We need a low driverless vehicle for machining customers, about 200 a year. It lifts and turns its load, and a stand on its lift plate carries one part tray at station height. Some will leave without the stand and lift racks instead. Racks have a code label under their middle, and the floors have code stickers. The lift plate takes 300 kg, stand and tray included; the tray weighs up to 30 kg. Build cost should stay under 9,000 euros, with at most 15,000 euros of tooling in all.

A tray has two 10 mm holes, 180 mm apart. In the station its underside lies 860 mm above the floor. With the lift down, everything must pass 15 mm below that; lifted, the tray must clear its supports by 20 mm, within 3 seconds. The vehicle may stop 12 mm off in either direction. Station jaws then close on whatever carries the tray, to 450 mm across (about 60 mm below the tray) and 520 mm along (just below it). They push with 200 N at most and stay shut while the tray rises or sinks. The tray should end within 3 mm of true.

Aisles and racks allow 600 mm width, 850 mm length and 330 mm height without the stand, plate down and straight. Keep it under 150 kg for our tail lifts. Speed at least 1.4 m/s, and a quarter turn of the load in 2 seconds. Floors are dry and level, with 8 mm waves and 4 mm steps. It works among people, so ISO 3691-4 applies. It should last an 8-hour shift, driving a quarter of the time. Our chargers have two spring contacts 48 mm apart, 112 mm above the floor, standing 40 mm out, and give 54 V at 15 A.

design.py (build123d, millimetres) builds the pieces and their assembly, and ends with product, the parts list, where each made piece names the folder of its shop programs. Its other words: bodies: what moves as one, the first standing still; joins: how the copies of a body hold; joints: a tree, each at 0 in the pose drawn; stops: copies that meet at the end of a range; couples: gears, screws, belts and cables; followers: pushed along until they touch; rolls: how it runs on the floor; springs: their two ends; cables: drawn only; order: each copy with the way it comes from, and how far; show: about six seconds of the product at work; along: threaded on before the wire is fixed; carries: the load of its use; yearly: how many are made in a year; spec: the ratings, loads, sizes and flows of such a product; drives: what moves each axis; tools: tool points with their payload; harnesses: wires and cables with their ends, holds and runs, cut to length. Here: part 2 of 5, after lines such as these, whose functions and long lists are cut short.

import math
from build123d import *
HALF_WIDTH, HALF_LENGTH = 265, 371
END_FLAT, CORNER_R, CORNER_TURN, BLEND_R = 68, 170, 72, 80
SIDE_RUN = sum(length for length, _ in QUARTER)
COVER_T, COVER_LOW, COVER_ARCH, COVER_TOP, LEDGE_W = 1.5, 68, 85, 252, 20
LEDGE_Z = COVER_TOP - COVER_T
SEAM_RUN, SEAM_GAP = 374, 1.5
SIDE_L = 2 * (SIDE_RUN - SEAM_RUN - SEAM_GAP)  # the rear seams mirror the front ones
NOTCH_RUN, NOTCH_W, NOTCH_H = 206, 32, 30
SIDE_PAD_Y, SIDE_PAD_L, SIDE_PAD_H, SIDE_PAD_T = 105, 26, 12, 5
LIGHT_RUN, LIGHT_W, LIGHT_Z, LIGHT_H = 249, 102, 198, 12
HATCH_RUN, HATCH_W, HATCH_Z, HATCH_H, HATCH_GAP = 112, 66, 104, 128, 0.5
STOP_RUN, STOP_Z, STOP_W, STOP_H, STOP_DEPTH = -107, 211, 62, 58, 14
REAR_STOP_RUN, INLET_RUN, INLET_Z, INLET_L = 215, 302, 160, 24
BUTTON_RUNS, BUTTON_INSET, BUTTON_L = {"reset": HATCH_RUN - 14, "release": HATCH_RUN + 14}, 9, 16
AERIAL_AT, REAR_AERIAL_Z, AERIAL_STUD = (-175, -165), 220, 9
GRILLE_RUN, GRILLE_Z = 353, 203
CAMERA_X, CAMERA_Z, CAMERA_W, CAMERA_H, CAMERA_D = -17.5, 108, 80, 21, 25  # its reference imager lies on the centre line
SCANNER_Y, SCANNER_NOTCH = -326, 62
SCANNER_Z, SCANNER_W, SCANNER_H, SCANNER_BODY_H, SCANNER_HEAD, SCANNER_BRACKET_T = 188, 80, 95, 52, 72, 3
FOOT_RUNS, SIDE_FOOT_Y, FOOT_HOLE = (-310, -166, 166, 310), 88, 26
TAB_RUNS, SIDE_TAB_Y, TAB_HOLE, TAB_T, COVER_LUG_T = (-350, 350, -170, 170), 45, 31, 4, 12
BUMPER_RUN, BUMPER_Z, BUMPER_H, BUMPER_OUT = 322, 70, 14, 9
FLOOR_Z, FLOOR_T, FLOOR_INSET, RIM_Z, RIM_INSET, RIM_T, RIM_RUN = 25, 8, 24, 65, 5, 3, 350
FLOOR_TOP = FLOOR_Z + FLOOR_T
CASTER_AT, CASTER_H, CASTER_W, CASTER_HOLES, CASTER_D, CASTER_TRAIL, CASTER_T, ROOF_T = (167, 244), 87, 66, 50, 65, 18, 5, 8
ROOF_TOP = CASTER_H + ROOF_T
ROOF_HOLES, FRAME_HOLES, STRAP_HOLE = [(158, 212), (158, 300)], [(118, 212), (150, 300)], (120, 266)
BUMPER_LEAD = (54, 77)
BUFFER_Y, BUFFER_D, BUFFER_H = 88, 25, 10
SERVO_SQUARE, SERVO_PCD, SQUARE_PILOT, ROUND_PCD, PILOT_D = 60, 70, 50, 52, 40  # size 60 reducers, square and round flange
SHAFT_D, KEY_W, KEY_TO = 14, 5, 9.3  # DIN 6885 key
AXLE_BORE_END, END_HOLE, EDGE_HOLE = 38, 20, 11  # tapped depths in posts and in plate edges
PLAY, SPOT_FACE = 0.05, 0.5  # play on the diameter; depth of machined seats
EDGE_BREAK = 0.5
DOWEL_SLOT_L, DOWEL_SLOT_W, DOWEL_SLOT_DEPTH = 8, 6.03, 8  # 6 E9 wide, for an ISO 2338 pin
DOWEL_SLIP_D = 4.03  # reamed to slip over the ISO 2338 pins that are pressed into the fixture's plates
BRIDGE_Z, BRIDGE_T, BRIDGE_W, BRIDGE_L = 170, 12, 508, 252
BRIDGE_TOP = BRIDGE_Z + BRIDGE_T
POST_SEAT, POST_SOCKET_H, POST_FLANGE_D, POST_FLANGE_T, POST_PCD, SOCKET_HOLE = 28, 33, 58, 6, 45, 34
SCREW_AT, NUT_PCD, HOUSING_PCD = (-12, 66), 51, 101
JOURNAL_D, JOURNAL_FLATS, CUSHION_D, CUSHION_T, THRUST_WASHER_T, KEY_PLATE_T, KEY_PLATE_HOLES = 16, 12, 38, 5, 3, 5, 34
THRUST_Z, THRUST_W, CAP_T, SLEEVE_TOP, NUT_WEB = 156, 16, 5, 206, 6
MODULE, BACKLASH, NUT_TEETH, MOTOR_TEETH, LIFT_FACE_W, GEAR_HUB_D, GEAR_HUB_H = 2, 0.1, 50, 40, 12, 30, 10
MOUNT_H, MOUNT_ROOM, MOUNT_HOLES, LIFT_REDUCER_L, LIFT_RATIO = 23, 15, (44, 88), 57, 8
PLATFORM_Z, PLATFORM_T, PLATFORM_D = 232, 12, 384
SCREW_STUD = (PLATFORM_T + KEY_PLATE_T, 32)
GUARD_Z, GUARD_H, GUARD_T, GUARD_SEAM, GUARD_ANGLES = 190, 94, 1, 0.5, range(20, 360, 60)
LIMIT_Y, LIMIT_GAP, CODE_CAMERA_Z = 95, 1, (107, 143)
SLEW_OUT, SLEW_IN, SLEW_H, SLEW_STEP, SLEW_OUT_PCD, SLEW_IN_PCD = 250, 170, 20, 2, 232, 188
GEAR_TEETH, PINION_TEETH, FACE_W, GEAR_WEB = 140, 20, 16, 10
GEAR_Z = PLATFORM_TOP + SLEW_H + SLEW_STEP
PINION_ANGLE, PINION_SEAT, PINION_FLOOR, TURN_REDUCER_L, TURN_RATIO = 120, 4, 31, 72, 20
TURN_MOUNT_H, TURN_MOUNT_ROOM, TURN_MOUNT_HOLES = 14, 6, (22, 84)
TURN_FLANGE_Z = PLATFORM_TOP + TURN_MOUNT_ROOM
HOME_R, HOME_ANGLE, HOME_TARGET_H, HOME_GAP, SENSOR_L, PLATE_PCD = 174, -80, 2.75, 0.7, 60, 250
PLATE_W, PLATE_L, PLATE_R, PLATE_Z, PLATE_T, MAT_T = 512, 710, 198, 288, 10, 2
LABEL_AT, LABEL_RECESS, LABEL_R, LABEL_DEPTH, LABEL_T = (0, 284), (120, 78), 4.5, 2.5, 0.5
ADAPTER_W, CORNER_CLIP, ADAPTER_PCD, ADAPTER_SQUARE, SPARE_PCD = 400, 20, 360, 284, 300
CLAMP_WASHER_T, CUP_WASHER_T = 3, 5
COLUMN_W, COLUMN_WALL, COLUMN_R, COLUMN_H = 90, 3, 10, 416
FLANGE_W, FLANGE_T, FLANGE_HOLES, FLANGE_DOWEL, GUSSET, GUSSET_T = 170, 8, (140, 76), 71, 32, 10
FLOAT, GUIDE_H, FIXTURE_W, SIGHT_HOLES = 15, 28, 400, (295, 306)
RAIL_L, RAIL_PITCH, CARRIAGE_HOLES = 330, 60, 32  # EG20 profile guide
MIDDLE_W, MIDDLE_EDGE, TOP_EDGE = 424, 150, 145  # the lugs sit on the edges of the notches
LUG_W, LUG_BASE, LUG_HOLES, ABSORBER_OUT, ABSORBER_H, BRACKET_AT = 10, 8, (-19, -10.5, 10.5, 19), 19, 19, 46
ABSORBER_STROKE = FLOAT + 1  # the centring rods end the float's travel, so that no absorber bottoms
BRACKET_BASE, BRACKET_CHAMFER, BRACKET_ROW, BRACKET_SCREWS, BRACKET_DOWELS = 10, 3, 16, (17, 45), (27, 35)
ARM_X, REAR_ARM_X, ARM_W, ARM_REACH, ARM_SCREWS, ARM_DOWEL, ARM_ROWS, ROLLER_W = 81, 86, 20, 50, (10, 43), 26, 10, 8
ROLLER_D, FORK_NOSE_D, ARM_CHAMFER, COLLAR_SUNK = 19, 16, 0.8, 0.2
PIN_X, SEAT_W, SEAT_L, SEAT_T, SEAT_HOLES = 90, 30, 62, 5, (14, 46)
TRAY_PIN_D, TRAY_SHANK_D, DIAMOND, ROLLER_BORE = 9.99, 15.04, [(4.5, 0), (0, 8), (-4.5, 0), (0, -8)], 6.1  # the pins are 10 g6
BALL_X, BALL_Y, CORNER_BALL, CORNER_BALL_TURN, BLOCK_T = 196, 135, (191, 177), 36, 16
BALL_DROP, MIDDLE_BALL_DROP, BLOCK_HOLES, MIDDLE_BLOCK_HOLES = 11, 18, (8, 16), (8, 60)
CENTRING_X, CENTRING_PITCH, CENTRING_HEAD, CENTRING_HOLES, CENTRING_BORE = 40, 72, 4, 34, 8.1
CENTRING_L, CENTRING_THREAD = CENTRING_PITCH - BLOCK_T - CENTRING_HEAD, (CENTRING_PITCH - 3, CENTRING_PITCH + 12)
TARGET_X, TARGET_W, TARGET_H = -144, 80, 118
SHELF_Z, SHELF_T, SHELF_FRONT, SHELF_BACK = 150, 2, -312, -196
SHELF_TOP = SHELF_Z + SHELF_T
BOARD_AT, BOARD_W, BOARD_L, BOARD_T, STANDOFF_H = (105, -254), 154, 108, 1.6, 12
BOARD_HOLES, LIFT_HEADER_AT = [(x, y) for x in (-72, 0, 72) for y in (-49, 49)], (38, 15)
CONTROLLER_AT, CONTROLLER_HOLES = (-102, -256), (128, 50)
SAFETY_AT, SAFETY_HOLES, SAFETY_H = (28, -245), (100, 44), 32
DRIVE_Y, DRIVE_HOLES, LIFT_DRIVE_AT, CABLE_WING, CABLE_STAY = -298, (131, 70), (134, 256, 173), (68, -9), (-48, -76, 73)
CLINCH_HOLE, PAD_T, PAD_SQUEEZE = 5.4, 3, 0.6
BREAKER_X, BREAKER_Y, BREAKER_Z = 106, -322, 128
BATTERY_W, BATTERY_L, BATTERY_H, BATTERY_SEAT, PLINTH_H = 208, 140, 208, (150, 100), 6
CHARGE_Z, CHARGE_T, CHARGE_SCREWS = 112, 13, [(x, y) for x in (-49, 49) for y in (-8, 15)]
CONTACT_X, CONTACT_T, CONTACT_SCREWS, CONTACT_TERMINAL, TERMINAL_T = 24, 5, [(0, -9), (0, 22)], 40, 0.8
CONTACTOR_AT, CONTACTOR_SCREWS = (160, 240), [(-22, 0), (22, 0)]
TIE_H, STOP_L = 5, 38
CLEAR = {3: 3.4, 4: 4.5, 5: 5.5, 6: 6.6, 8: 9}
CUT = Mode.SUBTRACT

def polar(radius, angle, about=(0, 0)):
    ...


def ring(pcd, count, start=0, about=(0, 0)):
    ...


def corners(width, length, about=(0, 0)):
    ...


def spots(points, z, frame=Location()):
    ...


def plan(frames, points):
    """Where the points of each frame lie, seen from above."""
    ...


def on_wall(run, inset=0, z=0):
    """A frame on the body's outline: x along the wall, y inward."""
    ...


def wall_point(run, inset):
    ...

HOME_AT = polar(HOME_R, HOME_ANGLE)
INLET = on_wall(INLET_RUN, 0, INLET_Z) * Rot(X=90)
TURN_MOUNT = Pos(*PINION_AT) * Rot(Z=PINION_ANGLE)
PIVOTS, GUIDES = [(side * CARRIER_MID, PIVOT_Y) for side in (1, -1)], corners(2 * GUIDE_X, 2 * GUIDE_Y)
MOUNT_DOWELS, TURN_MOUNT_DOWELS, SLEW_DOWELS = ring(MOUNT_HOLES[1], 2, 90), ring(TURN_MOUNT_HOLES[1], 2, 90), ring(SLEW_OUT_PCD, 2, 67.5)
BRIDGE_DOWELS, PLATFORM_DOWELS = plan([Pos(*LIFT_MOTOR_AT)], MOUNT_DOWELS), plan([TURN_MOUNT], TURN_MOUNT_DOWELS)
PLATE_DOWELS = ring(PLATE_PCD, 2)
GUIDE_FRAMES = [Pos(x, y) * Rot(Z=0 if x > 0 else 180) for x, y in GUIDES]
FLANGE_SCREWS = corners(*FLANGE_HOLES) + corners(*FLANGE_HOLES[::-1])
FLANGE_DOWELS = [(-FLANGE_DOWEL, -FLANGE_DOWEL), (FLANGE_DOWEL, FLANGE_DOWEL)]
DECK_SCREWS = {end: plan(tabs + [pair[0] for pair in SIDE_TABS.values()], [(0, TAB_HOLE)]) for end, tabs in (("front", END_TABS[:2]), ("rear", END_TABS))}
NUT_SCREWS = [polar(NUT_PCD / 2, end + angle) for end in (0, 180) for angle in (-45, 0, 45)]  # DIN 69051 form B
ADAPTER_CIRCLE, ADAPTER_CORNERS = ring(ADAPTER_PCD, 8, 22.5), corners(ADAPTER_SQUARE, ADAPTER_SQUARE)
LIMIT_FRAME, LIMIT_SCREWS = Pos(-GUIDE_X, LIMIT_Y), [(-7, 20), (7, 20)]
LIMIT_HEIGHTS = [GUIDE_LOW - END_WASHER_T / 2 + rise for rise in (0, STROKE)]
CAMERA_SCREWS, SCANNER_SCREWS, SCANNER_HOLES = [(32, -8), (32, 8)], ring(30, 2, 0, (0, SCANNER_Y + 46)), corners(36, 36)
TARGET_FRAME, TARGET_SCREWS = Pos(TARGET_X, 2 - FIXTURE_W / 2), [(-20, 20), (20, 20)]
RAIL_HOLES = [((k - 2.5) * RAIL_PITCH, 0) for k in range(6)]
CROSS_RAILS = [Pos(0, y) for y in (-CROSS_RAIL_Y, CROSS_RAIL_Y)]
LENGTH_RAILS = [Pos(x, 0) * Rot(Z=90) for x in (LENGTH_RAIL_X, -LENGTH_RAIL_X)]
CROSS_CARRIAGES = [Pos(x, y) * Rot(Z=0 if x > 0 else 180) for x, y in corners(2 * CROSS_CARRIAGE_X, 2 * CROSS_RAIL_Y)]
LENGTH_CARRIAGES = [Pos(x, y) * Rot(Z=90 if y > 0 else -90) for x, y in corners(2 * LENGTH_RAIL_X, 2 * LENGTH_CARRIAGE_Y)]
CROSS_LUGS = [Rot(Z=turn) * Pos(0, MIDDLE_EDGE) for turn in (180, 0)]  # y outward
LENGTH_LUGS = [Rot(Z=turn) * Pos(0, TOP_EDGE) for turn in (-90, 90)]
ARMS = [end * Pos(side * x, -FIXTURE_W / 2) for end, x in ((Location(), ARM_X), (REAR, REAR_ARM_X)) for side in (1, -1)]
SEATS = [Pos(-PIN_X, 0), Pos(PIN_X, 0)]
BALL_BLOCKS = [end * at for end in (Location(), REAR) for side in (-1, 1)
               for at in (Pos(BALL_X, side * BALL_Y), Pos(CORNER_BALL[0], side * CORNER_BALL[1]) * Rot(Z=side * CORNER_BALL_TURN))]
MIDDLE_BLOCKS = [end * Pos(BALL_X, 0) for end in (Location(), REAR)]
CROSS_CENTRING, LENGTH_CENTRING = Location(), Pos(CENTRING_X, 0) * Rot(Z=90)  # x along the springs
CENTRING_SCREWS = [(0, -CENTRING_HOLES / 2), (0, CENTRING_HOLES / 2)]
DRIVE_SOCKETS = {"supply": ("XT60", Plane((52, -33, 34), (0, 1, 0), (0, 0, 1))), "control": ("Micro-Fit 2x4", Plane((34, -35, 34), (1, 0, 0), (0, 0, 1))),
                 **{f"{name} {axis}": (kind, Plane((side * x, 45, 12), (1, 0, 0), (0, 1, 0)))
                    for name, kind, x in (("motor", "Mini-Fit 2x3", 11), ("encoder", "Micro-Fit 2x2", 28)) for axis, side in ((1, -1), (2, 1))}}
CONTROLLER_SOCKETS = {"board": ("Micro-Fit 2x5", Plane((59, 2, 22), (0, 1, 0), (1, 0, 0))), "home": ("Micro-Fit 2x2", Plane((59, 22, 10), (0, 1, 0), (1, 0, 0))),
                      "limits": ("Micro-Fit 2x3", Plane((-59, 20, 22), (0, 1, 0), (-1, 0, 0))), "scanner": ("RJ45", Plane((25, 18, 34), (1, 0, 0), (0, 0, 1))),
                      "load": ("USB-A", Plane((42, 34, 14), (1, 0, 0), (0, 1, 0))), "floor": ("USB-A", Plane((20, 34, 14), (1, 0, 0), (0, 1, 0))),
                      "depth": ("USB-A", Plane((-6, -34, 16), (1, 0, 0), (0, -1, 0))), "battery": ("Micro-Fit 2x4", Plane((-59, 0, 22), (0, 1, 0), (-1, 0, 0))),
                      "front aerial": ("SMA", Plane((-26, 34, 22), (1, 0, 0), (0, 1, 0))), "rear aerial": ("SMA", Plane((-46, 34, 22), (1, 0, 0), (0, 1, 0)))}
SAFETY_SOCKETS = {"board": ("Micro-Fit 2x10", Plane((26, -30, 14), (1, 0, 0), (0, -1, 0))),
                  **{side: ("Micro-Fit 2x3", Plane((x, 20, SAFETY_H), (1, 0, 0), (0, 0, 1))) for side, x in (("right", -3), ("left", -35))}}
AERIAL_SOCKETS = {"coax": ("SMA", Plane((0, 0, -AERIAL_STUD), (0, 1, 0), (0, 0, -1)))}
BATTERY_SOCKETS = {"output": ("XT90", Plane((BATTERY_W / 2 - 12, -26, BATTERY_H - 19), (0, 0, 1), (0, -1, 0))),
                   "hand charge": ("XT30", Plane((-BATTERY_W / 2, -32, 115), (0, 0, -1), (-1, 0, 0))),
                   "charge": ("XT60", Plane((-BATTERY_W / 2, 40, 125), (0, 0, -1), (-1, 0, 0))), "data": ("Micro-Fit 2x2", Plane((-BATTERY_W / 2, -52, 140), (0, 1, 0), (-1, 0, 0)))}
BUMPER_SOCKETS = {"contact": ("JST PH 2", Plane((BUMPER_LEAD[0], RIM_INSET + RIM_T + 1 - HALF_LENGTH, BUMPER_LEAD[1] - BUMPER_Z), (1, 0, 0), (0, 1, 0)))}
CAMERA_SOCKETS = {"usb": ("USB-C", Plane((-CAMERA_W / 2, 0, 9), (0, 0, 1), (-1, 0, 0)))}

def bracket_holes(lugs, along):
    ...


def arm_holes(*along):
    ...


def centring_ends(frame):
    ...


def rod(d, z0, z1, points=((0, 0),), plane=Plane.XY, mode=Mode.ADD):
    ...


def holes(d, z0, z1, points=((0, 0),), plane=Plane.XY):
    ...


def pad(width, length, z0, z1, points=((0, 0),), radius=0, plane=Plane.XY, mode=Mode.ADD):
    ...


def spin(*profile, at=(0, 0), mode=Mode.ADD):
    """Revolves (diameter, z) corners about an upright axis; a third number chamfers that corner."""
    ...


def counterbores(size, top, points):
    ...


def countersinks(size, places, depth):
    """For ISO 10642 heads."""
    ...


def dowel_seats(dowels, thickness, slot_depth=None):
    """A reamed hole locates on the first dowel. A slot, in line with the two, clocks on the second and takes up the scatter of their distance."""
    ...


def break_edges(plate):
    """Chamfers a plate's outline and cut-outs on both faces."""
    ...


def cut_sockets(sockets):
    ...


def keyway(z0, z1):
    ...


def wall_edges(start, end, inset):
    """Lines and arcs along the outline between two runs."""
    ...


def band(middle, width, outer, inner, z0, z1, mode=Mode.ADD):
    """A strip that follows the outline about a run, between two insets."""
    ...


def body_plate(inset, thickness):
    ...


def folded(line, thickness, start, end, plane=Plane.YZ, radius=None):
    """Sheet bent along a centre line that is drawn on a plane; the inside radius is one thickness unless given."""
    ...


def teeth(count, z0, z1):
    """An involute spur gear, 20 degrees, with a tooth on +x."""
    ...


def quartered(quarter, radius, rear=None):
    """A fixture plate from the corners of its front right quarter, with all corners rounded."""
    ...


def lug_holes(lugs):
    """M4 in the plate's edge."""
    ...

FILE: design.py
def make_ball_screw():
    """z = 0 is the platform's underside. Its shoulder lifts through a cushion that shears and tilts, so that the guides take the moment."""
    shoulder, (neck, end) = -CUSHION_T - THRUST_WASHER_T, SCREW_STUD
    with BuildPart() as screw:
        spin((0, -140), (25, -140, 1), (25, shoulder), (JOURNAL_D, shoulder), (JOURNAL_D, neck, 0.5), (10, neck), (10, end, 1), (0, end))
        pad(4, 20, PLATFORM_T - 2, neck, ring(JOURNAL_FLATS + 4, 2), mode=CUT)
    return screw.part


def make_thrust_washer():
    with BuildPart() as washer:
        rod(CUSHION_D, 0, THRUST_WASHER_T)
        holes(JOURNAL_D + 0.4, 0, THRUST_WASHER_T)
    return washer.part


def make_key_plate():
    """Keeps the ball screw from turning, and lets its flats slide and rock."""
    with BuildPart() as plate:
        with BuildSketch():
            SlotOverall(50, 26)
            RectangleRounded(JOURNAL_FLATS + 0.2, JOURNAL_D + 2.5, 3.2, mode=CUT)
        extrude(amount=KEY_PLATE_T)
        holes(CLEAR[5], 0, KEY_PLATE_T, ring(KEY_PLATE_HOLES, 2))
    return plate.part


def make_nut_gear():
    with BuildPart() as gear:
        teeth(NUT_TEETH, 0, LIFT_FACE_W)
        holes(40, 0, NUT_WEB)  # centred by the ball nut
        holes(76, NUT_WEB, LIFT_FACE_W)
        holes(CLEAR[6], 0, NUT_WEB, NUT_SCREWS)
    return gear.part


def make_motor_gear():
    seat, top = BRIDGE_TOP + MOUNT_ROOM + PINION_SEAT - SLEEVE_TOP, LIFT_FACE_W + GEAR_HUB_H
    with BuildPart() as gear:
        teeth(MOTOR_TEETH, 0, LIFT_FACE_W)
        holes(SHAFT_D, 0, LIFT_FACE_W)
        spin((SHAFT_D, seat, 0.5), (22, seat, 0.5), (22, LIFT_FACE_W), (GEAR_HUB_D, LIFT_FACE_W), (GEAR_HUB_D, top, 0.5), (SHAFT_D, top))
        keyway(seat, top)
        holes(5, -GEAR_HUB_D / 2, 0, [(0, top - GEAR_HUB_H / 2)], Plane.YZ)
    return gear.part


def make_motor_mount():
    with BuildPart() as mount:
        pad(62, 104, 0, MOUNT_H)
        pad(62, 64, 0, MOUNT_ROOM, mode=CUT)
        holes(PILOT_D, MOUNT_ROOM, MOUNT_ROOM + 3.5)
        holes(24, MOUNT_ROOM, MOUNT_H)
        holes(CLEAR[6], 0, MOUNT_H, corners(*MOUNT_HOLES))
        dowel_seats(MOUNT_DOWELS, MOUNT_H, DOWEL_SLOT_DEPTH)
        countersinks(5, spots(ring(ROUND_PCD, 4, 45), MOUNT_H), MOUNT_H)
    return mount.part


def make_platform():
    with BuildPart() as platform:
        with BuildSketch():
            Circle(PLATFORM_D / 2)
            with Locations((0, -18)):
                Circle(58, mode=CUT)  # the load camera looks through
            with Locations(TURN_MOUNT * Pos(20, 0)):
                SlotCenterToCenter(40, SERVO_SQUARE + 2, mode=CUT)  # the turntable's reducer passes
        extrude(amount=PLATFORM_T)
        holes(JOURNAL_D + 2, 0, PLATFORM_T, [SCREW_AT])
        holes(5, 0, PLATFORM_T, ring(KEY_PLATE_HOLES, 2, 0, SCREW_AT))
        holes(SOCKET_HOLE, 0, PLATFORM_T, GUIDES)
        holes(POST_FLANGE_D + 1, PLATFORM_T - SPOT_FACE, PLATFORM_T, GUIDES)
        holes(6, 0, PLATFORM_T, plan([TURN_MOUNT], corners(*TURN_MOUNT_HOLES)) + PLATFORM_DOWELS)
        dowel_seats(SLEW_DOWELS, PLATFORM_T)
        holes(6, 0, PLATFORM_T, ring(SLEW_OUT_PCD, 8) + plan(GUIDE_FRAMES, ring(POST_PCD, 4, 45)))
        holes(8, 0, PLATFORM_T, [HOME_AT])  # M8 x 1
        for angle in GUARD_ANGLES:
            holes(4, PLATFORM_D / 2 - EDGE_HOLE, PLATFORM_D / 2, [(0, PLATFORM_T / 2)], Plane.YZ.rotated((0, 0, angle)))
    return platform.part


def make_guard():
    with BuildPart() as guard:
        with BuildSketch(Plane.XZ.rotated((0, 0, GUARD_SEAM / 2))):
            with Locations((PLATFORM_D / 2, 0)):
                Rectangle(GUARD_T, GUARD_H, align=Align.MIN)
        revolve(axis=Axis.Z, revolution_arc=360 - GUARD_SEAM)
        for angle in GUARD_ANGLES:
            holes(CLEAR[4], 0, PLATFORM_D, [(0, PLATFORM_Z + PLATFORM_T / 2 - GUARD_Z)], Plane.YZ.rotated((0, 0, angle)))
    return guard.part


def make_limit_bracket():
    with BuildPart() as bracket:
        folded([(30, 1.5), (1.5, 1.5), (1.5, LIMIT_HEIGHTS[1] + 13 - FLOOR_TOP)], 3, -14, 14)
        holes(CLEAR[4], 0, 3, LIMIT_SCREWS)
        with BuildSketch(Plane.XZ):
            with Locations(*[(0, z - FLOOR_TOP) for z in LIMIT_HEIGHTS]):
                SlotOverall(12, 8.4, rotation=90)
        extrude(amount=-3, mode=CUT)
    return bracket.part


def make_sensor():
    with BuildPart() as sensor:
        spin((0, -SENSOR_L), (8, -SENSOR_L, 1), (8, 0, 0.5), (0, 0))
    return sensor.part


def make_camera_bracket():
    with BuildPart() as bracket:
        folded([(41, -1), (16, -1), (16, CODE_CAMERA_Z[0] - 15 - BRIDGE_Z)], 2, -16, 16, Plane.XZ)
        holes(CLEAR[4], -2, 0, CAMERA_SCREWS)
        holes(CLEAR[3], 15, 17, [(y, z - BRIDGE_Z) for z in CODE_CAMERA_Z for y in (-10, 10)], Plane.YZ)
    return bracket.part


def make_code_camera():
    with BuildPart() as camera:
        pad(30, 30, -15, 15, radius=2)
        rod(29, 15, 20)  # ring light
        rod(16, 20, 32)
        for x in (-15, 9):
            holes(3, x, x + 6, [(-10, 0), (10, 0)], Plane.YZ)
    return camera.part


# ---------------------------------------------------------------- turntable
def make_slewing_outer():
    with BuildPart() as outer:
        spin((210.1, 0), (SLEW_OUT, 0, 1), (SLEW_OUT, SLEW_H, 1), (210.1, SLEW_H), (210.1, 15), (218.1, 11), (210.1, 7))
        holes(CLEAR[6], 0, SLEW_H, ring(SLEW_OUT_PCD, 8))
        holes(11, SLEW_H - 6.5, SLEW_H, ring(SLEW_OUT_PCD, 8))
        holes(6, 0, 8, SLEW_DOWELS)
    return outer.part


def make_slewing_inner():
    top = SLEW_STEP + SLEW_H
    with BuildPart() as inner:
        spin((SLEW_IN, SLEW_STEP, 1), (210, SLEW_STEP), (210, 7), (218, 11), (210, 15), (210, top), (SLEW_IN, top, 0.5))
        holes(6, top - 14, top, ring(SLEW_IN_PCD, 8))
    return inner.part


def make_ring_gear():
    top = PLATE_Z - GEAR_Z
    with BuildPart() as gear:
        teeth(GEAR_TEETH, 0, FACE_W)
        holes(PLATE_PCD, 0, FACE_W)
        spin((162, -3), (SLEW_IN - PLAY, -3, 0.5), (SLEW_IN - PLAY, 0), (PLATE_PCD + 18, 0), (PLATE_PCD + 18, top, 0.5),
             (PLATE_PCD - 18, top, 0.5), (PLATE_PCD - 18, GEAR_WEB), (162, GEAR_WEB))
        holes(CLEAR[6], 0, GEAR_WEB, ring(SLEW_IN_PCD, 8))
        holes(8, 0, top, ring(PLATE_PCD, 8, 22.5))
        holes(6, top - 10, top, PLATE_DOWELS)
    return gear.part


def make_turn_mount():
    """Holds the reducer's flange above the platform, with its shaft inside the pinion's teeth; x leads outward."""
    half = [(21, -52), (31, -12), (31, 12), (21, 52)]
    with BuildPart() as mount:
        with BuildSketch() as outline:
            Polygon(*half, *[(-x, y) for x, y in half[::-1]], align=None)
            fillet(outline.vertices(), 5)
        extrude(amount=TURN_MOUNT_H)
        pad(70, SERVO_SQUARE + 2, 0, TURN_MOUNT_ROOM, mode=CUT)
        holes(PILOT_D, 0, TURN_MOUNT_H)
        holes(CLEAR[5], 0, TURN_MOUNT_H, ring(ROUND_PCD, 4, 45 - PINION_ANGLE))
        holes(CLEAR[6], 0, TURN_MOUNT_H, corners(*TURN_MOUNT_HOLES))
        dowel_seats(TURN_MOUNT_DOWELS, TURN_MOUNT_H, DOWEL_SLOT_DEPTH)
    return mount.part


def make_pinion():
    """z = 0 is the reducer's flange."""
    low = GEAR_Z - TURN_FLANGE_Z
    with BuildPart() as pinion:
        teeth(PINION_TEETH, low, low + FACE_W)
        spin((SHAFT_D, PINION_SEAT, 0.5), (26, PINION_SEAT, 0.5), (26, low), (SHAFT_D, low))
        holes(SHAFT_D, low, PINION_FLOOR)
        holes(20, PINION_FLOOR, low + FACE_W)
        keyway(PINION_SEAT, PINION_FLOOR)
    return pinion.part


def make_lift_plate():
    with BuildPart() as plate:
        pad(PLATE_W, PLATE_L, 0, PLATE_T, radius=PLATE_R)
        holes(210, 0, PLATE_T)  # a socket reaches the nut on the ball screw's end
        break_edges(plate)
        countersinks(8, spots(ring(PLATE_PCD, 8, 22.5), PLATE_T), PLATE_T)
        dowel_seats(PLATE_DOWELS, PLATE_T)
        holes(6, 0, PLATE_T, ADAPTER_CORNERS)
        holes(5, 0, PLATE_T, ADAPTER_CIRCLE + [HOME_AT])
        pad(*LABEL_RECESS, PLATE_T - LABEL_DEPTH, PLATE_T, [LABEL_AT], LABEL_R, mode=CUT)
    return plate.part


def make_mat():
    with BuildPart() as mat:
        pad(PLATE_W - 6, PLATE_L - 6, 0, MAT_T, radius=PLATE_R - 3)
        holes(PLATE_PCD + 26, 0, MAT_T)  # leaves the plate's screws free
        holes(24, 0, MAT_T, corners(304, 420))
        holes(21, 0, MAT_T, ADAPTER_CIRCLE + ADAPTER_CORNERS)  # for the steel spacers under the adapter
        pad(*LABEL_RECESS, 0, MAT_T, [LABEL_AT], LABEL_R, mode=CUT)
    return mat.part


def make_rating_plate():
    with BuildPart() as plate:
        pad(104, 68, 0, LABEL_T, radius=3)
    return plate.part


# ---------------------------------------------------------------- covers
def cover_wall(stop_run):
    band(0, 2 * SEAM_RUN, 0, COVER_T, COVER_LOW, LEDGE_Z)
    window(0, 2 * BUMPER_RUN + 4, COVER_LOW, COVER_ARCH)
    for side in (-1, 1):
        window(side * NOTCH_RUN, NOTCH_W, COVER_ARCH, COVER_ARCH + NOTCH_H)
    window(stop_run, STOP_W, STOP_Z - STOP_H / 2, STOP_Z + STOP_H / 2)


def window(run, width, z0, z1):
    band(run, width, -1, COVER_T + 1, z0, z1, CUT)


def make_front_cover():
    with BuildPart() as cover:
        cover_wall(STOP_RUN)
        window(HATCH_RUN, HATCH_W, HATCH_Z, HATCH_Z + HATCH_H)
        for side in (-1, 1):
            window(side * LIGHT_RUN, LIGHT_W + 0.6, LIGHT_Z - 0.2, LIGHT_Z + LIGHT_H + 0.2)
        with BuildSketch(Plane.XZ):
            with Locations((CAMERA_X, CAMERA_Z)):
                SlotOverall(CAMERA_W + 4, CAMERA_H + 3)
        extrude(amount=HALF_LENGTH, mode=CUT)
        holes(3, -COVER_T, 0, [(5 * i, 5 * j) for i in range(-2, 3) for j in range(-3, 4)], Plane(on_wall(GRILLE_RUN, 0, GRILLE_Z) * Rot(X=90)))  # sounder
    return cover.part


def make_rear_cover():
    with BuildPart() as cover:
        cover_wall(REAR_STOP_RUN)
        window(0, 90, COVER_ARCH, CHARGE_Z + 18)  # charge contacts
        holes(10.5, 0, HALF_LENGTH, [(0, REAR_AERIAL_Z)], Plane.XZ)
        holes(22.3, -COVER_T, 0, plane=Plane(INLET))
    return cover.part


def make_side_cover():
    with BuildPart() as cover:
        band(SIDE_RUN, SIDE_L, 0, COVER_T, COVER_LOW, LEDGE_Z)
    return cover.part


def make_side_pad():
    with BuildPart() as rubber:
        pad(SIDE_PAD_L, SIDE_PAD_H, 0, SIDE_PAD_T, radius=2)
    return rubber.part


def make_front_ledge():
    with BuildPart() as ledge:
        band(0, 2 * SEAM_RUN, 0, LEDGE_W, 0, COVER_T)
        band(0, SCANNER_NOTCH, 4, LEDGE_W, 0, COVER_T, CUT)
        holes(7.3, 0, COVER_T, [wall_point(run, BUTTON_INSET) for run in BUTTON_RUNS.values()])
    return ledge.part


def make_rear_ledge():
    with BuildPart() as ledge:
        band(0, 2 * SEAM_RUN, 0, LEDGE_W, 0, COVER_T)
    return ledge.part


def make_side_ledge():
    with BuildPart() as ledge:
        band(SIDE_RUN, SIDE_L, 0, LEDGE_W, 0, COVER_T)
        band(SIDE_RUN + 92, 14, 6, LEDGE_W, 0, COVER_T, CUT)  # to lift the deck by
    return ledge.part


def make_cover_lug():
    """Reaches over the bumper onto the well's roof; x leads inward, y up."""
    with BuildPart() as lug:
        with BuildSketch():
            Polygon((COVER_T, 6), (9, 6), (9, 0), (FOOT_HOLE + 7, 0), (FOOT_HOLE + 7, 10), (16, 10), (8, 22), (COVER_T, 22), align=None)
        extrude(amount=COVER_LUG_T)
        holes(5, -10, 0, [(FOOT_HOLE, COVER_LUG_T / 2)], Plane.XZ)
    return lug.part


def make_cover_foot():
    with BuildPart() as foot:
        folded([(FOOT_HOLE + 8, 1), (COVER_T + 1, 1), (COVER_T + 1, 20)], 2, -8, 8)
        holes(CLEAR[5] + 1, 0, 2, [(0, FOOT_HOLE)])
    return foot.part


def make_deck_tab():
    with BuildPart() as tab:
        pad(20, 34, 0, TAB_T, [(0, TAB_HOLE - 9)], 3)
        holes(4, 0, TAB_T, [(0, TAB_HOLE)])
    return tab.part


def half_deck(end):
    body_plate(LEDGE_W + 1, COVER_T)
    pad(2 * HALF_WIDTH, HALF_LENGTH + SEAM_GAP, 0, COVER_T, [(0, HALF_LENGTH / 2)], mode=CUT)
    holes(PLATFORM_D + 14, 0, COVER_T)
    holes(CLEAR[5], 0, COVER_T, DECK_SCREWS[end])


def make_front_deck():
    with BuildPart() as deck:
        half_deck("front")
        holes(SCANNER_HEAD + 6, 0, COVER_T, [(0, SCANNER_Y)])
        holes(10.5, 0, COVER_T, [AERIAL_AT])
    return deck.part


def make_rear_deck():
    with BuildPart() as deck:
        half_deck("rear")
    return deck.part


def make_stop_pocket():
    """A tray behind the cover; z = 0 is its floor, and its lips follow the cover's curve."""
    x, y, middle = (STOP_W + COVER_T) / 2, (STOP_H + COVER_T) / 2, -COVER_T / 2
    inside = CORNER_R - COVER_T
    centre = STOP_DEPTH - CORNER_R
    side_lip = centre + math.sqrt(inside ** 2 - (x - middle) ** 2)
    flat_x, flat_y = STOP_W / 2 - COVER_T - 0.5, STOP_H / 2 - COVER_T - 0.5
    with BuildPart() as pocket:
        folded([(-y, STOP_DEPTH), (-y, middle), (y, middle), (y, STOP_DEPTH)], COVER_T, -flat_x, flat_x)
        rod(2 * inside, -STOP_H, STOP_H, [(0, centre)], Plane.XZ, Mode.INTERSECT)
        folded([(-x, side_lip), (-x, middle), (x, middle), (x, side_lip)], COVER_T, -flat_y, flat_y, Plane.XZ)
        holes(22.3, -COVER_T, 0)  # IEC 60947-5-1 panel hole
    return pocket.part


def make_stop_switch():
    with BuildPart() as switch:
        spin((0, -STOP_L), (20, -STOP_L), (20, -14), (22, -14), (22, 0), (42, 0), (42, 1.5), (28, 1.5), (28, 6), (14.1, 6), (14.1, -10), (0, -10))
    return switch.part


def make_stop_button():
    with BuildPart() as button:
        rod(30, 10, 22)
        fillet(button.edges().sort_by(Axis.Z)[-1], 5)
        rod(14, -6, 10)
    return button.part


def make_charge_socket():
    """For the hand charger; drawn with its cap shut."""
    with BuildPart() as inlet:
        spin((0, -INLET_L), (18, -INLET_L, 1), (18, -12), (22, -12), (22, 0), (30, 0), (30, 2), (26, 2), (26, 7, 1), (0, 7))
    return inlet.part


def make_push_switch():
    with BuildPart() as switch:
        spin((0, -BUTTON_L), (6, -BUTTON_L), (6, -9), (7, -9), (7, 0), (9, 0), (9, 0.8, 0.4), (6.1, 0.8), (6.1, -1.7), (4.1, -1.7), (4.1, -7.5), (0, -7.5))
    return switch.part


def make_push_button():
    with BuildPart() as button:
        spin((0, -6), (4, -6), (4, -0.2), (6, -0.2), (6, 1.8, 0.4), (0, 1.8))
    return button.part


def make_aerial():
    with BuildPart() as aerial:
        rod(36, 0, 7)
        fillet(aerial.edges().sort_by(Axis.Z)[-1], 4)
        rod(10, -AERIAL_STUD, 0)
        cut_sockets(AERIAL_SOCKETS)
    return aerial.part


def make_hatch():
    """A push on its top edge tips it off its magnets, and bares the main switch; it then hangs on a tether."""
    with BuildPart() as hatch:
        band(HATCH_RUN, HATCH_W - 2 * HATCH_GAP, 0, COVER_T, HATCH_GAP, HATCH_H - HATCH_GAP)
    return hatch.part


def make_hatch_seat():
    with BuildPart() as seat:
        band(HATCH_RUN, HATCH_W + 20, COVER_T, 12, 0, TAB_T)
    return seat.part


def make_light_lens():
    """z = 0 is its lower face, y = 0 the cover's outside."""
    with BuildPart() as lens:
        with BuildSketch():
            with Locations((0, CORNER_R)):
                Circle(CORNER_R)
            Rectangle(LIGHT_W - 3, 28, mode=Mode.INTERSECT)
        extrude(amount=LIGHT_H)
        with BuildSketch():  # ears behind the cover
            with Locations((0, CORNER_R)):
                Circle(CORNER_R - COVER_T - 0.1)
            Rectangle(LIGHT_W + 8, 28, mode=Mode.INTERSECT)
        extrude(amount=LIGHT_H)
    return lens.part


def make_bumper():
    with BuildPart() as bumper:
        band(0, 2 * BUMPER_RUN, -BUMPER_OUT, RIM_INSET, 0, BUMPER_H)
        nose = Wire(wall_edges(-BUMPER_RUN, BUMPER_RUN, -BUMPER_OUT))
        fillet([edge for edge in bumper.edges().filter_by(Plane.XY) if nose.distance_to(((edge @ 0.5).X, (edge @ 0.5).Y, 0)) < 0.01], 6)
        with BuildSketch():  # the ends run out to the cover
            for side in (-1, 1):
                wedge = [(BUMPER_RUN + 1, 0), (BUMPER_RUN - 44, -BUMPER_OUT - 1), (BUMPER_RUN + 1, -BUMPER_OUT - 1)]
                Polygon(*[wall_point(side * run, inset) for run, inset in wedge[::side]], align=None)
        extrude(amount=BUMPER_H, dir=(0, 0, 1), mode=CUT)
        rod(8, HALF_LENGTH - RIM_INSET - RIM_T - 1, HALF_LENGTH, [(BUMPER_LEAD[0], BUMPER_LEAD[1] - BUMPER_Z)], Plane.XZ)  # socket
        cut_sockets(BUMPER_SOCKETS)
    return bumper.part


# ---------------------------------------------------------------- electrics
def make_shelf_post():
    top = SHELF_Z - ROOF_TOP
    with BuildPart() as post:
        with BuildSketch():
            RegularPolygon(5, 6, major_radius=False)
        extrude(amount=top)
        rod(6, -ROOF_T, 0)
        holes(6, top - 12, top)
    return post.part


SHELF_POSTS = [(side * x, -y) for side in (1, -1) for x, y in FRAME_HOLES]
DEPTH_SCREWS = [(CAMERA_X + side * 22.5, CAMERA_Z) for side in (-1, 1)]
DEPTH_BACK = CAMERA_D - HALF_LENGTH


def make_shelf():
    middle = SHELF_T / 2
    with BuildPart() as shelf:
        pad(368, SHELF_BACK - SHELF_FRONT, 0, SHELF_T, [(0, (SHELF_FRONT + SHELF_BACK) / 2)], 10)
        folded([(SHELF_FRONT, middle), (DEPTH_BACK + middle, middle), (DEPTH_BACK + middle, CAMERA_Z - 10 - SHELF_Z)], SHELF_T, CAMERA_X - 34, CAMERA_X + 34)
        folded([(SHELF_FRONT, middle), (BREAKER_Y + middle, middle), (BREAKER_Y + middle, BREAKER_Z - 18 - SHELF_Z)], SHELF_T, 22, BREAKER_X + 28)
        holes(CLEAR[3], -DEPTH_BACK - SHELF_T, -DEPTH_BACK, [(x, z - SHELF_Z) for x, z in DEPTH_SCREWS], Plane.XZ)
        pad(36.4, 19.4, -BREAKER_Y - SHELF_T, -BREAKER_Y, [(BREAKER_X, BREAKER_Z - SHELF_Z)], plane=Plane.XZ, mode=CUT)
        holes(CLEAR[6], 0, SHELF_T, SHELF_POSTS)
        holes(4.2, 0, SHELF_T, plan([Pos(*BOARD_AT)], BOARD_HOLES))  # self-clinching standoffs
        holes(CLINCH_HOLE, 0, SHELF_T, corners(*CONTROLLER_HOLES, CONTROLLER_AT) + corners(*SAFETY_HOLES, SAFETY_AT) + SCANNER_SCREWS)
    return shelf.part

def make_scanner_bracket():
    top, middle = SCANNER_Z - SHELF_TOP, SCANNER_BRACKET_T / 2
    line = [(54, middle), (33, middle), (33, top - middle), (-26, top - middle)]
    with BuildPart() as bracket:
        folded([(SCANNER_Y + y, z) for y, z in line], SCANNER_BRACKET_T, -25, 25)
        holes(CLEAR[4], 0, SCANNER_BRACKET_T, SCANNER_SCREWS)
        holes(CLEAR[4], top - SCANNER_BRACKET_T, top, plan([Pos(0, SCANNER_Y)], SCANNER_HOLES))
    return bracket.part


def make_scanner():
    """Its body lies under the deck; the window looks out between deck and lift plate."""
    with BuildPart() as scanner:
        pad(SCANNER_W, SCANNER_W, 0, SCANNER_BODY_H, radius=10)
        spin((0, SCANNER_BODY_H), (60, SCANNER_BODY_H), (60, 62, 2), (46, 62), (SCANNER_HEAD - 4, 88), (SCANNER_HEAD, 88), (SCANNER_HEAD, SCANNER_H, 2), (0, SCANNER_H))
        holes(4, 0, 9, SCANNER_HOLES)
    return scanner.part


def make_depth_camera():
    """z leads out of its face; the USB socket is in the -x end."""
    with BuildPart() as camera:
        with BuildSketch():
            SlotOverall(CAMERA_W, CAMERA_H)
        extrude(amount=CAMERA_D)
        with BuildSketch(Plane.XY.offset(CAMERA_D)):
            SlotOverall(CAMERA_W - 3, CAMERA_H - 3)
        extrude(amount=-2, mode=CUT)
        holes(3, 0, 6, [(x - CAMERA_X, 0) for x, _ in DEPTH_SCREWS])
        cut_sockets(CAMERA_SOCKETS)
    return camera.part


def make_camera_glass():
    with BuildPart() as glass:
        with BuildSketch(Plane.XY.offset(CAMERA_D)):
            SlotOverall(CAMERA_W - 3, CAMERA_H - 3)
        extrude(amount=-2)
        holes(8, CAMERA_D - 0.8, CAMERA_D, [(-29, 0), (-9, 0), (-CAMERA_X, 0), (29, 0)])  # imagers and projector
    return glass.part


def make_power_board():
    with BuildPart() as board:
        pad(BOARD_W, BOARD_L, 0, BOARD_T)
        holes(3.2, 0, BOARD_T, BOARD_HOLES)
        holes(3, 0, BOARD_T, plan([Pos(*LIFT_HEADER_AT)], [(-6.2, -2.3), (6.2, -2.3)]))  # Mega-Fit pegs
    return board.part


def make_controller():
    with BuildPart() as case:
        pad(138, 68, 0, 2, radius=3)
        pad(118, 68, 2, 34, radius=3)
        pad(3, 56, 30, 34, [(-50 + 7 * k, 0) for k in range(6)], mode=CUT)  # fins
        holes(CLEAR[4], 0, 2, corners(*CONTROLLER_HOLES))
        cut_sockets(CONTROLLER_SOCKETS)
    return case.part


def make_safety_controller():
    with BuildPart() as case:
        pad(110, 60, 0, 2, radius=3)
        pad(90, 60, 2, SAFETY_H, radius=2)
        holes(CLEAR[4], 0, 2, corners(*SAFETY_HOLES))
        cut_sockets(SAFETY_SOCKETS)
    return case.part


def make_contactor():
    with BuildPart() as case:
        pad(54, 16, 0, 3, radius=4)
        pad(32, 44, 0, 34, radius=2)
        pad(0.8, 8, 17, 23.3, [(-8, 26), (8, 26)])
        holes(CLEAR[4], 0, 3, CONTACTOR_SCREWS)
    return case.part


def make_servo_drive():
    with BuildPart() as case:
        pad(141, 90, 0, 4, radius=3)
        pad(121, 90, 4, 34, radius=2)
        pad(3, 60, 30, 34, [(-49 + 7 * k, 5) for k in range(10)], mode=CUT)  # fins
        holes(CLEAR[4], 0, 4, corners(*DRIVE_HOLES))
        cut_sockets(DRIVE_SOCKETS)
    return case.part


def make_drive_bracket():
    (x, y, z), (stay_x, stay_y, stay_z) = LIFT_DRIVE_AT, CABLE_STAY
    with BuildPart() as bracket:
        folded([(35, 1.5), (-1.5, 1.5), (-1.5, z + 73 - ROOF_TOP)], 3, -54, 54, Plane.XZ)
        folded([(-1.5, -54), (-1.5, stay_y + 1.5), (stay_x - 11, stay_y + 1.5)], 3, stay_z - 18, stay_z + 18, Plane.XY)  # stays the turntable's cables
        holes(CLEAR[6], 0, 3, [(u - x, v - y) for u, v in ROOF_HOLES])
        holes(CLINCH_HOLE, -3, 0, corners(*DRIVE_HOLES[::-1], (0, z - ROOF_TOP)), Plane.YZ)
    return bracket.part


def make_loom_bracket():
    """Shares the drive bracket's screws, and keeps the looms off the cover."""
    x, y = CABLE_WING
    with BuildPart() as bracket:
        pad(22, 108, 0, 2, [(24, 0)], 4)
        folded([(35, 1), (x - 1, 1), (x - 1, 140)], 2, -y - 15, -y + 15, Plane.XZ)
        holes(CLEAR[6], 0, 2, [(u - LIFT_DRIVE_AT[0], v - LIFT_DRIVE_AT[1]) for u, v in ROOF_HOLES])
    return bracket.part


def make_battery():
    with BuildPart() as battery:
        pad(BATTERY_W, BATTERY_L, 0, BATTERY_H, radius=6)
        pad(BATTERY_SEAT[0] - 1, BATTERY_SEAT[1] - 1, -PLINTH_H, 0, radius=15)
        pad(70, 18, BATTERY_H - 14, BATTERY_H, [(-30, -40), (-30, 40)], 5, mode=CUT)  # grips
        pad(90, 24, -BATTERY_L / 2, 14 - BATTERY_L / 2, [(0, BATTERY_H - 40)], 5, Plane.XZ, CUT)
        pad(30, 44, BATTERY_H - 38, BATTERY_H, [(BATTERY_W / 2 - 15, 22 - BATTERY_L / 2)], mode=CUT)  # recess for the main plug
        cut_sockets(BATTERY_SOCKETS)
    return battery.part


def make_battery_strap():
    x, top = BATTERY_W / 2 + 3, FLOOR_TOP + BATTERY_H + PAD_T - PAD_SQUEEZE - ROOF_TOP + 1
    end = STRAP_HOLE[0] + 8
    with BuildPart() as strap:
        folded([(-end, 1), (-x, 1), (-x, top), (x, top), (x, 1), (end, 1)], 2, -20, 20, Plane.XZ)
        holes(CLEAR[5] + 1, 0, 2, [(-STRAP_HOLE[0], 0), (STRAP_HOLE[0], 0)])
    return strap.part


def make_strap_pad():
    with BuildPart() as rubber:
        pad(20, 38, 0, PAD_T, radius=3)
    return rubber.part


CONTACTS = [Pos(side * CONTACT_X, 0) for side in (-1, 1)]


def make_charge_block():
    """z = 0 is its back, on the bulkhead; y is up. The contacts' screws lie deep in it."""
    with BuildPart() as block:
        pad(114, 66, 0, CHARGE_T, [(0, 17)], 4)
        holes(CLEAR[5], 0, CHARGE_T, CHARGE_SCREWS)
        holes(10, CHARGE_T - 2, CHARGE_T, CHARGE_SCREWS)
        holes(CLEAR[4], 0, CHARGE_T, plan(CONTACTS, CONTACT_SCREWS))
        holes(9, 0, CHARGE_T - 4, plan(CONTACTS, CONTACT_SCREWS))
        holes(6, CHARGE_T - 2, CHARGE_T, plan(CONTACTS, [(0, CONTACT_TERMINAL)]))  # clears the terminal screws
    return block.part


def make_charge_contact():
    """Its upper end takes the ring terminal, behind the cover."""
    with BuildPart() as contact:
        pad(24, 62, 0, CONTACT_T, [(0, 16)], 3)
        holes(4, 0, CONTACT_T, [*CONTACT_SCREWS, (0, CONTACT_TERMINAL)])
    return contact.part


def make_breaker():
    """z = 0 is the panel's face."""
    with BuildPart() as breaker:
        pad(36, 19, -34, 0)
        pad(41, 24, 0, 2, radius=2)
        pad(26, 14, 2, 7, radius=2)
        with BuildSketch(Plane.XZ):  # snap barbs
            Polygon((-18, -12), (18, -12), (18.8, -SHELF_T), (-18.8, -SHELF_T), align=None)
        extrude(amount=4, both=True)
        pad(12, 14, -42, -34, [(-9, 0), (9, 0)])  # box terminals
    return breaker.part


def make_tie_mount():
    """The cable runs along x."""
    with BuildPart() as mount:
        pad(19, 14, 0, 1.5, radius=2)
        pad(10, 6, 1.5, TIE_H)
        pad(5, 6, 1.5, 3.5, mode=CUT)
    return mount.part


# ---------------------------------------------------------------- tower
def make_adapter():
    with BuildPart() as adapter:
        with BuildSketch() as outline:
            Rectangle(ADAPTER_W, ADAPTER_W)
            chamfer(outline.vertices(), CORNER_CLIP)
        extrude(amount=PLATE_T)
        holes(110, 0, PLATE_T)  # under the column's foot
        break_edges(adapter)
        holes(13, 0, PLATE_T, ring(SPARE_PCD, 8, 22.5))
        holes(CLEAR[8], 0, PLATE_T, ADAPTER_CIRCLE + ADAPTER_CORNERS)  # wide, to centre the tower
        holes(8, 0, PLATE_T, FLANGE_SCREWS)
        holes(6, 0, PLATE_T, FLANGE_DOWELS)
    return adapter.part


def make_clamp_washer():
    with BuildPart() as washer:
        spin((CLEAR[5], 0), (20, 0), (20, CLAMP_WASHER_T, 0.5), (CLEAR[5], CLAMP_WASHER_T))
    return washer.part


def make_cup_washer():
    with BuildPart() as washer:
        spin((0, 0), (20, 0), (20, CUP_WASHER_T, 0.5), (0, CUP_WASHER_T))
        countersinks(6, [Pos(Z=CUP_WASHER_T)], CUP_WASHER_T)
    return washer.part


def make_column():
    with BuildPart() as column:
        pad(COLUMN_W, COLUMN_W, 0, COLUMN_H, radius=COLUMN_R)
        pad(COLUMN_W - 2 * COLUMN_WALL, COLUMN_W - 2 * COLUMN_WALL, 0, COLUMN_H, radius=COLUMN_R - COLUMN_WALL, mode=CUT)
    return column.part


def make_column_flange():
    with BuildPart() as flange:
        pad(FLANGE_W, FLANGE_W, 0, FLANGE_T, radius=8)
        holes(60, 0, FLANGE_T)  # vents the tube
        holes(CLEAR[8], 0, FLANGE_T, FLANGE_SCREWS)
        holes(6, 0, FLANGE_T, FLANGE_DOWELS)
    return flange.part


def make_gusset():
    with BuildPart() as gusset:
        with BuildSketch():
            Polygon((0, 0), (GUSSET, 0), (GUSSET, 4), (4, GUSSET), (0, GUSSET), align=None)
        extrude(amount=GUSSET_T)
    return gusset.part


# ---------------------------------------------------------------- fixture
EDGE = FIXTURE_W / 2
CLIPPED = [(EDGE - 22, -EDGE), (EDGE, 22 - EDGE)]


def make_lower_plate():
    with BuildPart() as plate:
        quartered([(44, -162), (44, -EDGE), *CLIPPED], 7)
        pad(64, 160, 0, PLATE_T, ring(280, 2), 20, mode=CUT)  # lightens it
        break_edges(plate)
        holes(12, 0, PLATE_T, corners(*SIGHT_HOLES))
        holes(8, 0, PLATE_T, FLANGE_SCREWS)
        holes(6, 0, PLATE_T, FLANGE_DOWELS)
        holes(5, 0, PLATE_T, plan(CROSS_RAILS, RAIL_HOLES) + bracket_holes(CROSS_LUGS, BRACKET_SCREWS) + plan([TARGET_FRAME], TARGET_SCREWS))
        holes(4, 0, PLATE_T, bracket_holes(CROSS_LUGS, BRACKET_DOWELS) + plan(centring_ends(CROSS_CENTRING), CENTRING_SCREWS))
    return plate.part


def make_middle_plate():
    side = MIDDLE_W / 2
    with BuildPart() as plate:
        quartered([(106, -MIDDLE_EDGE), (106, -EDGE), (side - 24, -EDGE), (side, -167), (side, -20), (side - 24, -20)], 7)
        break_edges(plate)
        holes(12, 0, PLATE_T, corners(*SIGHT_HOLES))
        counterbores(5, PLATE_T, plan(CROSS_CARRIAGES, corners(CARRIAGE_HOLES, CARRIAGE_HOLES)))
        counterbores(3, PLATE_T, plan(BALL_BLOCKS, corners(*BLOCK_HOLES)) + plan(MIDDLE_BLOCKS, corners(*MIDDLE_BLOCK_HOLES)))
        holes(5, 0, PLATE_T, plan(LENGTH_RAILS, RAIL_HOLES) + bracket_holes(LENGTH_LUGS, BRACKET_SCREWS))
        holes(4, 0, PLATE_T, bracket_holes(LENGTH_LUGS, BRACKET_DOWELS) + plan([CROSS_CENTRING, *centring_ends(LENGTH_CENTRING)], CENTRING_SCREWS))
        lug_holes(CROSS_LUGS)
    return plate.part


def make_top_plate():
    wing = [*CLIPPED, (EDGE, -96), (TOP_EDGE, -96)]
    with BuildPart() as plate:
        quartered([(57, -141), (57, -EDGE), *wing], 7, [(68, -141), (68, -EDGE), *wing])
        pad(SEAT_W, SEAT_L, PLATE_T - SEAT_T, PLATE_T, plan(SEATS, [(0, 0)]), 3.5, mode=CUT)
        break_edges(plate)
        holes(16, 0, PLATE_T)
        holes(12, 0, PLATE_T, corners(*SIGHT_HOLES))
        counterbores(5, PLATE_T, plan(LENGTH_CARRIAGES, corners(CARRIAGE_HOLES, CARRIAGE_HOLES)))
        counterbores(4, PLATE_T, plan(ARMS, arm_holes(*ARM_SCREWS)))
        chamfer([edge for edge in plate.edges().group_by(Axis.Z)[-1] if edge.is_closed], EDGE_BREAK)  # the holes' mouths in the tray face
        holes(4, 0, PLATE_T, plan(ARMS, arm_holes(ARM_DOWEL)) + plan(SEATS, corners(*SEAT_HOLES)))
        holes(4, 0, 7.5, plan([LENGTH_CENTRING], CENTRING_SCREWS))
        lug_holes(LENGTH_LUGS)
    return plate.part


def rail_section(play, half_length, mode):
    right = [(10 + play, 0), (10 + play, 5), (7.5 + play, 7.5), (7.5 + play, 9.5), (10 + play, 12), (10 + play, 14), (8.5 + play, 15.5 + play)]
    with BuildSketch(Plane.YZ) as sketch:
        Polygon(*right, *[(-y, z) for y, z in right[::-1]], align=None)
    extrude(sketch.sketch, amount=half_length, both=True, mode=mode)


def make_rail():
    with BuildPart() as rail:
        rail_section(0, RAIL_L / 2, Mode.ADD)
        holes(6, 0, 7, RAIL_HOLES)
        holes(9.5, 7, 16, RAIL_HOLES)
    return rail.part


def make_carriage():
    with BuildPart() as carriage:
        pad(48, 42, 6, GUIDE_H)
        pad(63, 41, 6, GUIDE_H - 1)  # ball returns
        rail_section(0.03, 40, CUT)
        holes(5, GUIDE_H - 7, GUIDE_H, corners(CARRIAGE_HOLES, CARRIAGE_HOLES))
    return carriage.part


def make_carriage_seal():
    with BuildPart() as seal:
        pad(3, 41, 6, GUIDE_H - 1, [(33, 0)])
        rail_section(0.03, 40, CUT)
    return seal.part


def absorber_bracket(hand):
    with BuildSketch(Plane.YZ) as upright:
        with Locations((hand * 8.5, 15.5)):
            Rectangle(39, 31)
        chamfer(upright.vertices().group_by(Axis.Y)[-1], BRACKET_CHAMFER)
    extrude(upright.sketch, amount=9)
    pad(54, 39, 0, BRACKET_BASE, [(27, hand * 8.5)])
    holes(14, 0, 9, [(0, ABSORBER_H)], Plane.YZ)  # M14 x 1.5
    counterbores(5, BRACKET_BASE, [(x, hand * BRACKET_ROW) for x in BRACKET_SCREWS])
    holes(DOWEL_SLIP_D, 0, BRACKET_BASE, [(x, hand * BRACKET_ROW) for x in BRACKET_DOWELS])


def make_right_bracket():
    with BuildPart() as bracket:
        absorber_bracket(1)
    return bracket.part


def make_left_bracket():
    with BuildPart() as bracket:
        absorber_bracket(-1)
    return bracket.part


def make_absorber():
    """z = 0 is the lug's face."""
    with BuildPart() as body:
        spin((6.1, 10 + ABSORBER_STROKE), (14, 10 + ABSORBER_STROKE, 1), (14, 95, 1), (0, 95), (0, 63), (6.1, 63))
    return body.part


def make_lug():
    """y leads out of the plate's edge; z = 0 is the plate's underside."""
    with BuildPart() as lug:
        with BuildSketch(Plane.XZ) as outline:
            with Locations((0, PLATE_T / 2)):
                Rectangle(48, PLATE_T)
            with Locations((0, -3)):
                Rectangle(LUG_W, 26)
            fillet([v for v in outline.vertices() if abs(v.Y) < 1 and abs(v.X) < LUG_W], 4.5)
        extrude(amount=-LUG_BASE)
        pad(LUG_W, 27, -16, PLATE_T, [(0, 13.5)])
        holes(CLEAR[4], -LUG_BASE, 0, [(x, PLATE_T / 2) for x in LUG_HOLES], Plane.XZ)
    return lug.part


def make_roller_arm():
    """The origin is on the plate's lower edge; the fork points to -y, and tapers so that the roller stands proud of it."""
    y, z = polar(FORK_NOSE_D / 2, 100, (-ARM_REACH, 0))
    with BuildPart() as arm:
        with BuildSketch(Plane.YZ):
            Polygon((y, -z), (10 - ARM_REACH, -PLATE_T), (50, -PLATE_T), (50, 0), (0, 0), (0, PLATE_T), (10 - ARM_REACH, PLATE_T), (y, z), align=None)
            with Locations((-ARM_REACH, 0)):
                Circle(FORK_NOSE_D / 2)
                Circle(3, mode=CUT)
        extrude(amount=ARM_W / 2, both=True)
        chamfer([edge for cheek in arm.faces().filter_by(Axis.X) for edge in cheek.outer_wire().edges()], ARM_CHAMFER)
        pad(ROLLER_W + 0.6, 32, -PLATE_T, PLATE_T, [(0, -ARM_REACH - 2)], 3.5, mode=CUT)
        holes(4, -PLATE_T, 0, arm_holes(*ARM_SCREWS))
        holes(DOWEL_SLIP_D, -PLATE_T, 0, arm_holes(ARM_DOWEL))
    return arm.part


def make_roller():
    with BuildPart() as roller:
        spin((ROLLER_BORE, -ROLLER_W / 2), (ROLLER_D, -ROLLER_W / 2, 0.5), (ROLLER_D, ROLLER_W / 2, 0.5), (ROLLER_BORE, ROLLER_W / 2))
    return roller.part


def make_roller_pin():
    with BuildPart() as pin:
        spin((0, -ARM_W - 2.5), (6.02, -ARM_W - 2.5, 0.5), (6.02, -ARM_W - 0.8), (5, -ARM_W - 0.8), (5, -ARM_W), (6.02, -ARM_W),  # DIN 6799 groove
             (6.02, 0), (11, 0), (11, 2.5, 0.5), (0, 2.5))
    return pin.part


def ball_block(width, drop, screws):
    pad(BLOCK_T, width, -drop - 8, 0)
    holes(8, -BLOCK_T / 2, BLOCK_T / 2, [(0, -drop)], Plane.YZ)
    holes(3, -7.5, 0, corners(*screws))


def make_ball_block():
    with BuildPart() as block:
        ball_block(24, BALL_DROP, BLOCK_HOLES)
    return block.part


def make_middle_block():
    with BuildPart() as block:
        ball_block(70, MIDDLE_BALL_DROP, MIDDLE_BLOCK_HOLES)
    return block.part


def make_ball_roller():
    with BuildPart() as roller:
        spin((0, -12), (8, -12, 0.6), (8, 0), (17, 0, 0.5), (17, 15, 2), (0, 15))
        with Locations((0, 0, 13)):
            Sphere(6)
    return roller.part


def make_spring_block():
    with BuildPart() as block:
        pad(BLOCK_T, 46, 0, GUIDE_H - 2)
        holes(CENTRING_BORE, -BLOCK_T / 2, BLOCK_T / 2, [(0, GUIDE_H / 2)], Plane.YZ)
        holes(CLEAR[4], 0, 20, CENTRING_SCREWS)
        holes(8, 20, GUIDE_H, CENTRING_SCREWS)
    return block.part


def make_centring_rod():
    """Its nut holds the spring's preload at mid position, and its shoulder ends the float's travel."""
    shoulder, end = CENTRING_HEAD + CENTRING_L - FLOAT, CENTRING_THREAD[1]
    with BuildPart() as plunger:
        spin((0, 0), (18, 0, 1), (18, CENTRING_HEAD), (12, CENTRING_HEAD), (12, shoulder, 0.5), (8, shoulder), (8, end, 1), (0, end))
    return plunger.part


def make_centring_spring():
    return make_ring(13.4, 17, CENTRING_L)


def make_pin_seat():
    with BuildPart() as seat:
        pad(SEAT_W - PLAY, SEAT_L - PLAY, 0, SEAT_T, radius=4)
        holes(round(TRAY_SHANK_D), 0, SEAT_T)
        countersinks(4, spots(corners(*SEAT_HOLES), SEAT_T), SEAT_T)
    return seat.part


def tray_pin():
    """Its collar is pressed flush into the seat, so that the tray lies on the plate."""
    spin((0, -SEAT_T), (TRAY_SHANK_D, -SEAT_T, 0.5), (TRAY_SHANK_D, -COLLAR_SUNK), (TRAY_PIN_D, -COLLAR_SUNK), (TRAY_PIN_D, 8), (6, 12), (0, 12))


def make_round_pin():
    with BuildPart() as pin:
        tray_pin()
    return pin.part


def make_diamond_pin():
    with BuildPart() as pin:
        tray_pin()
        with BuildSketch(Plane.XY.offset(-COLLAR_SUNK)):  # relieved toward the round pin
            Circle(8)
            Polygon(*DIAMOND, align=None, mode=CUT)
        extrude(amount=13, mode=CUT)
    return pin.part


def make_target():
    with BuildPart() as target:
        folded([(30, -1.5), (1.5, -1.5), (1.5, -TARGET_H)], 3, -TARGET_W / 2, TARGET_W / 2)
        holes(CLEAR[5], -3, 0, TARGET_SCREWS)
    return target.part


# ---------------------------------------------------------------- standard parts
HEAD_D = {3: 5.5, 4: 7, 5: 8.5, 6: 10, 8: 13}
KEY_AF = {3: 2.5, 4: 3, 5: 4, 6: 5, 8: 6}


def socket(across, top, depth):
    with BuildSketch(Plane.XY.offset(top)) as sketch:
        RegularPolygon(across / 2, 6, major_radius=False)
    extrude(sketch.sketch, amount=-depth, mode=CUT)


def make_cap_screw(d, length):
    with BuildPart() as screw:
        spin((0, -length), (d, -length, d / 10), (d, 0), (HEAD_D[d], 0), (HEAD_D[d], d, d / 10), (0, d))
        socket(KEY_AF[d], d, 0.55 * d)
    return screw.part


def make_button_screw(d, length):
    with BuildPart() as screw:
        spin((0, -length), (d, -length, d / 10), (d, 0), (1.9 * d, 0), (1.9 * d, 0.1 * d), (1.6 * d, 0.3 * d), (0.8 * d, 0.55 * d), (0, 0.55 * d))
        socket(0.6 * d, 0.55 * d, 0.35 * d)
    return screw.part


def make_sunk_screw(d, length):
    with BuildPart() as screw:
        spin((0, -length), (d, -length, d / 10), (d, -0.62 * d), (2.24 * d, 0), (0, 0))
        socket(0.62 * d, 0, 0.4 * d)
    return screw.part


def make_set_screw(d, length):
    with BuildPart() as screw:
        spin((0, -length), (d, -length, 0.6), (d, 0), (0, 0))
        socket(d / 2, 0, 3.9)
    return screw.part


def make_nut(d, across, height, collar=0):
    with BuildPart() as nut:
        with BuildSketch():
            RegularPolygon(across / 2, 6, major_radius=False)
        extrude(amount=height)
        if collar:
            rod(across - 2, height, height + collar)
        holes(d, 0, height + collar)
    return nut.part


def make_clinch_nut():
    with BuildPart() as nut:
        spin((4, -0.9), (CLINCH_HOLE, -0.9), (CLINCH_HOLE, 0), (7.9, 0), (7.9, 2), (4, 2))
    return nut.part


def make_ring(bore, outside, height):
    """A washer, a bearing ring or a coil spring."""
    with BuildPart() as part:
        rod(outside, 0, height)
        holes(bore, 0, height)
    return part.part


def make_buffer():
    with BuildPart() as buffer:
        rod(BUFFER_D, 0, BUFFER_H)
        rod(6, -FLOOR_T, 0)
    return buffer.part
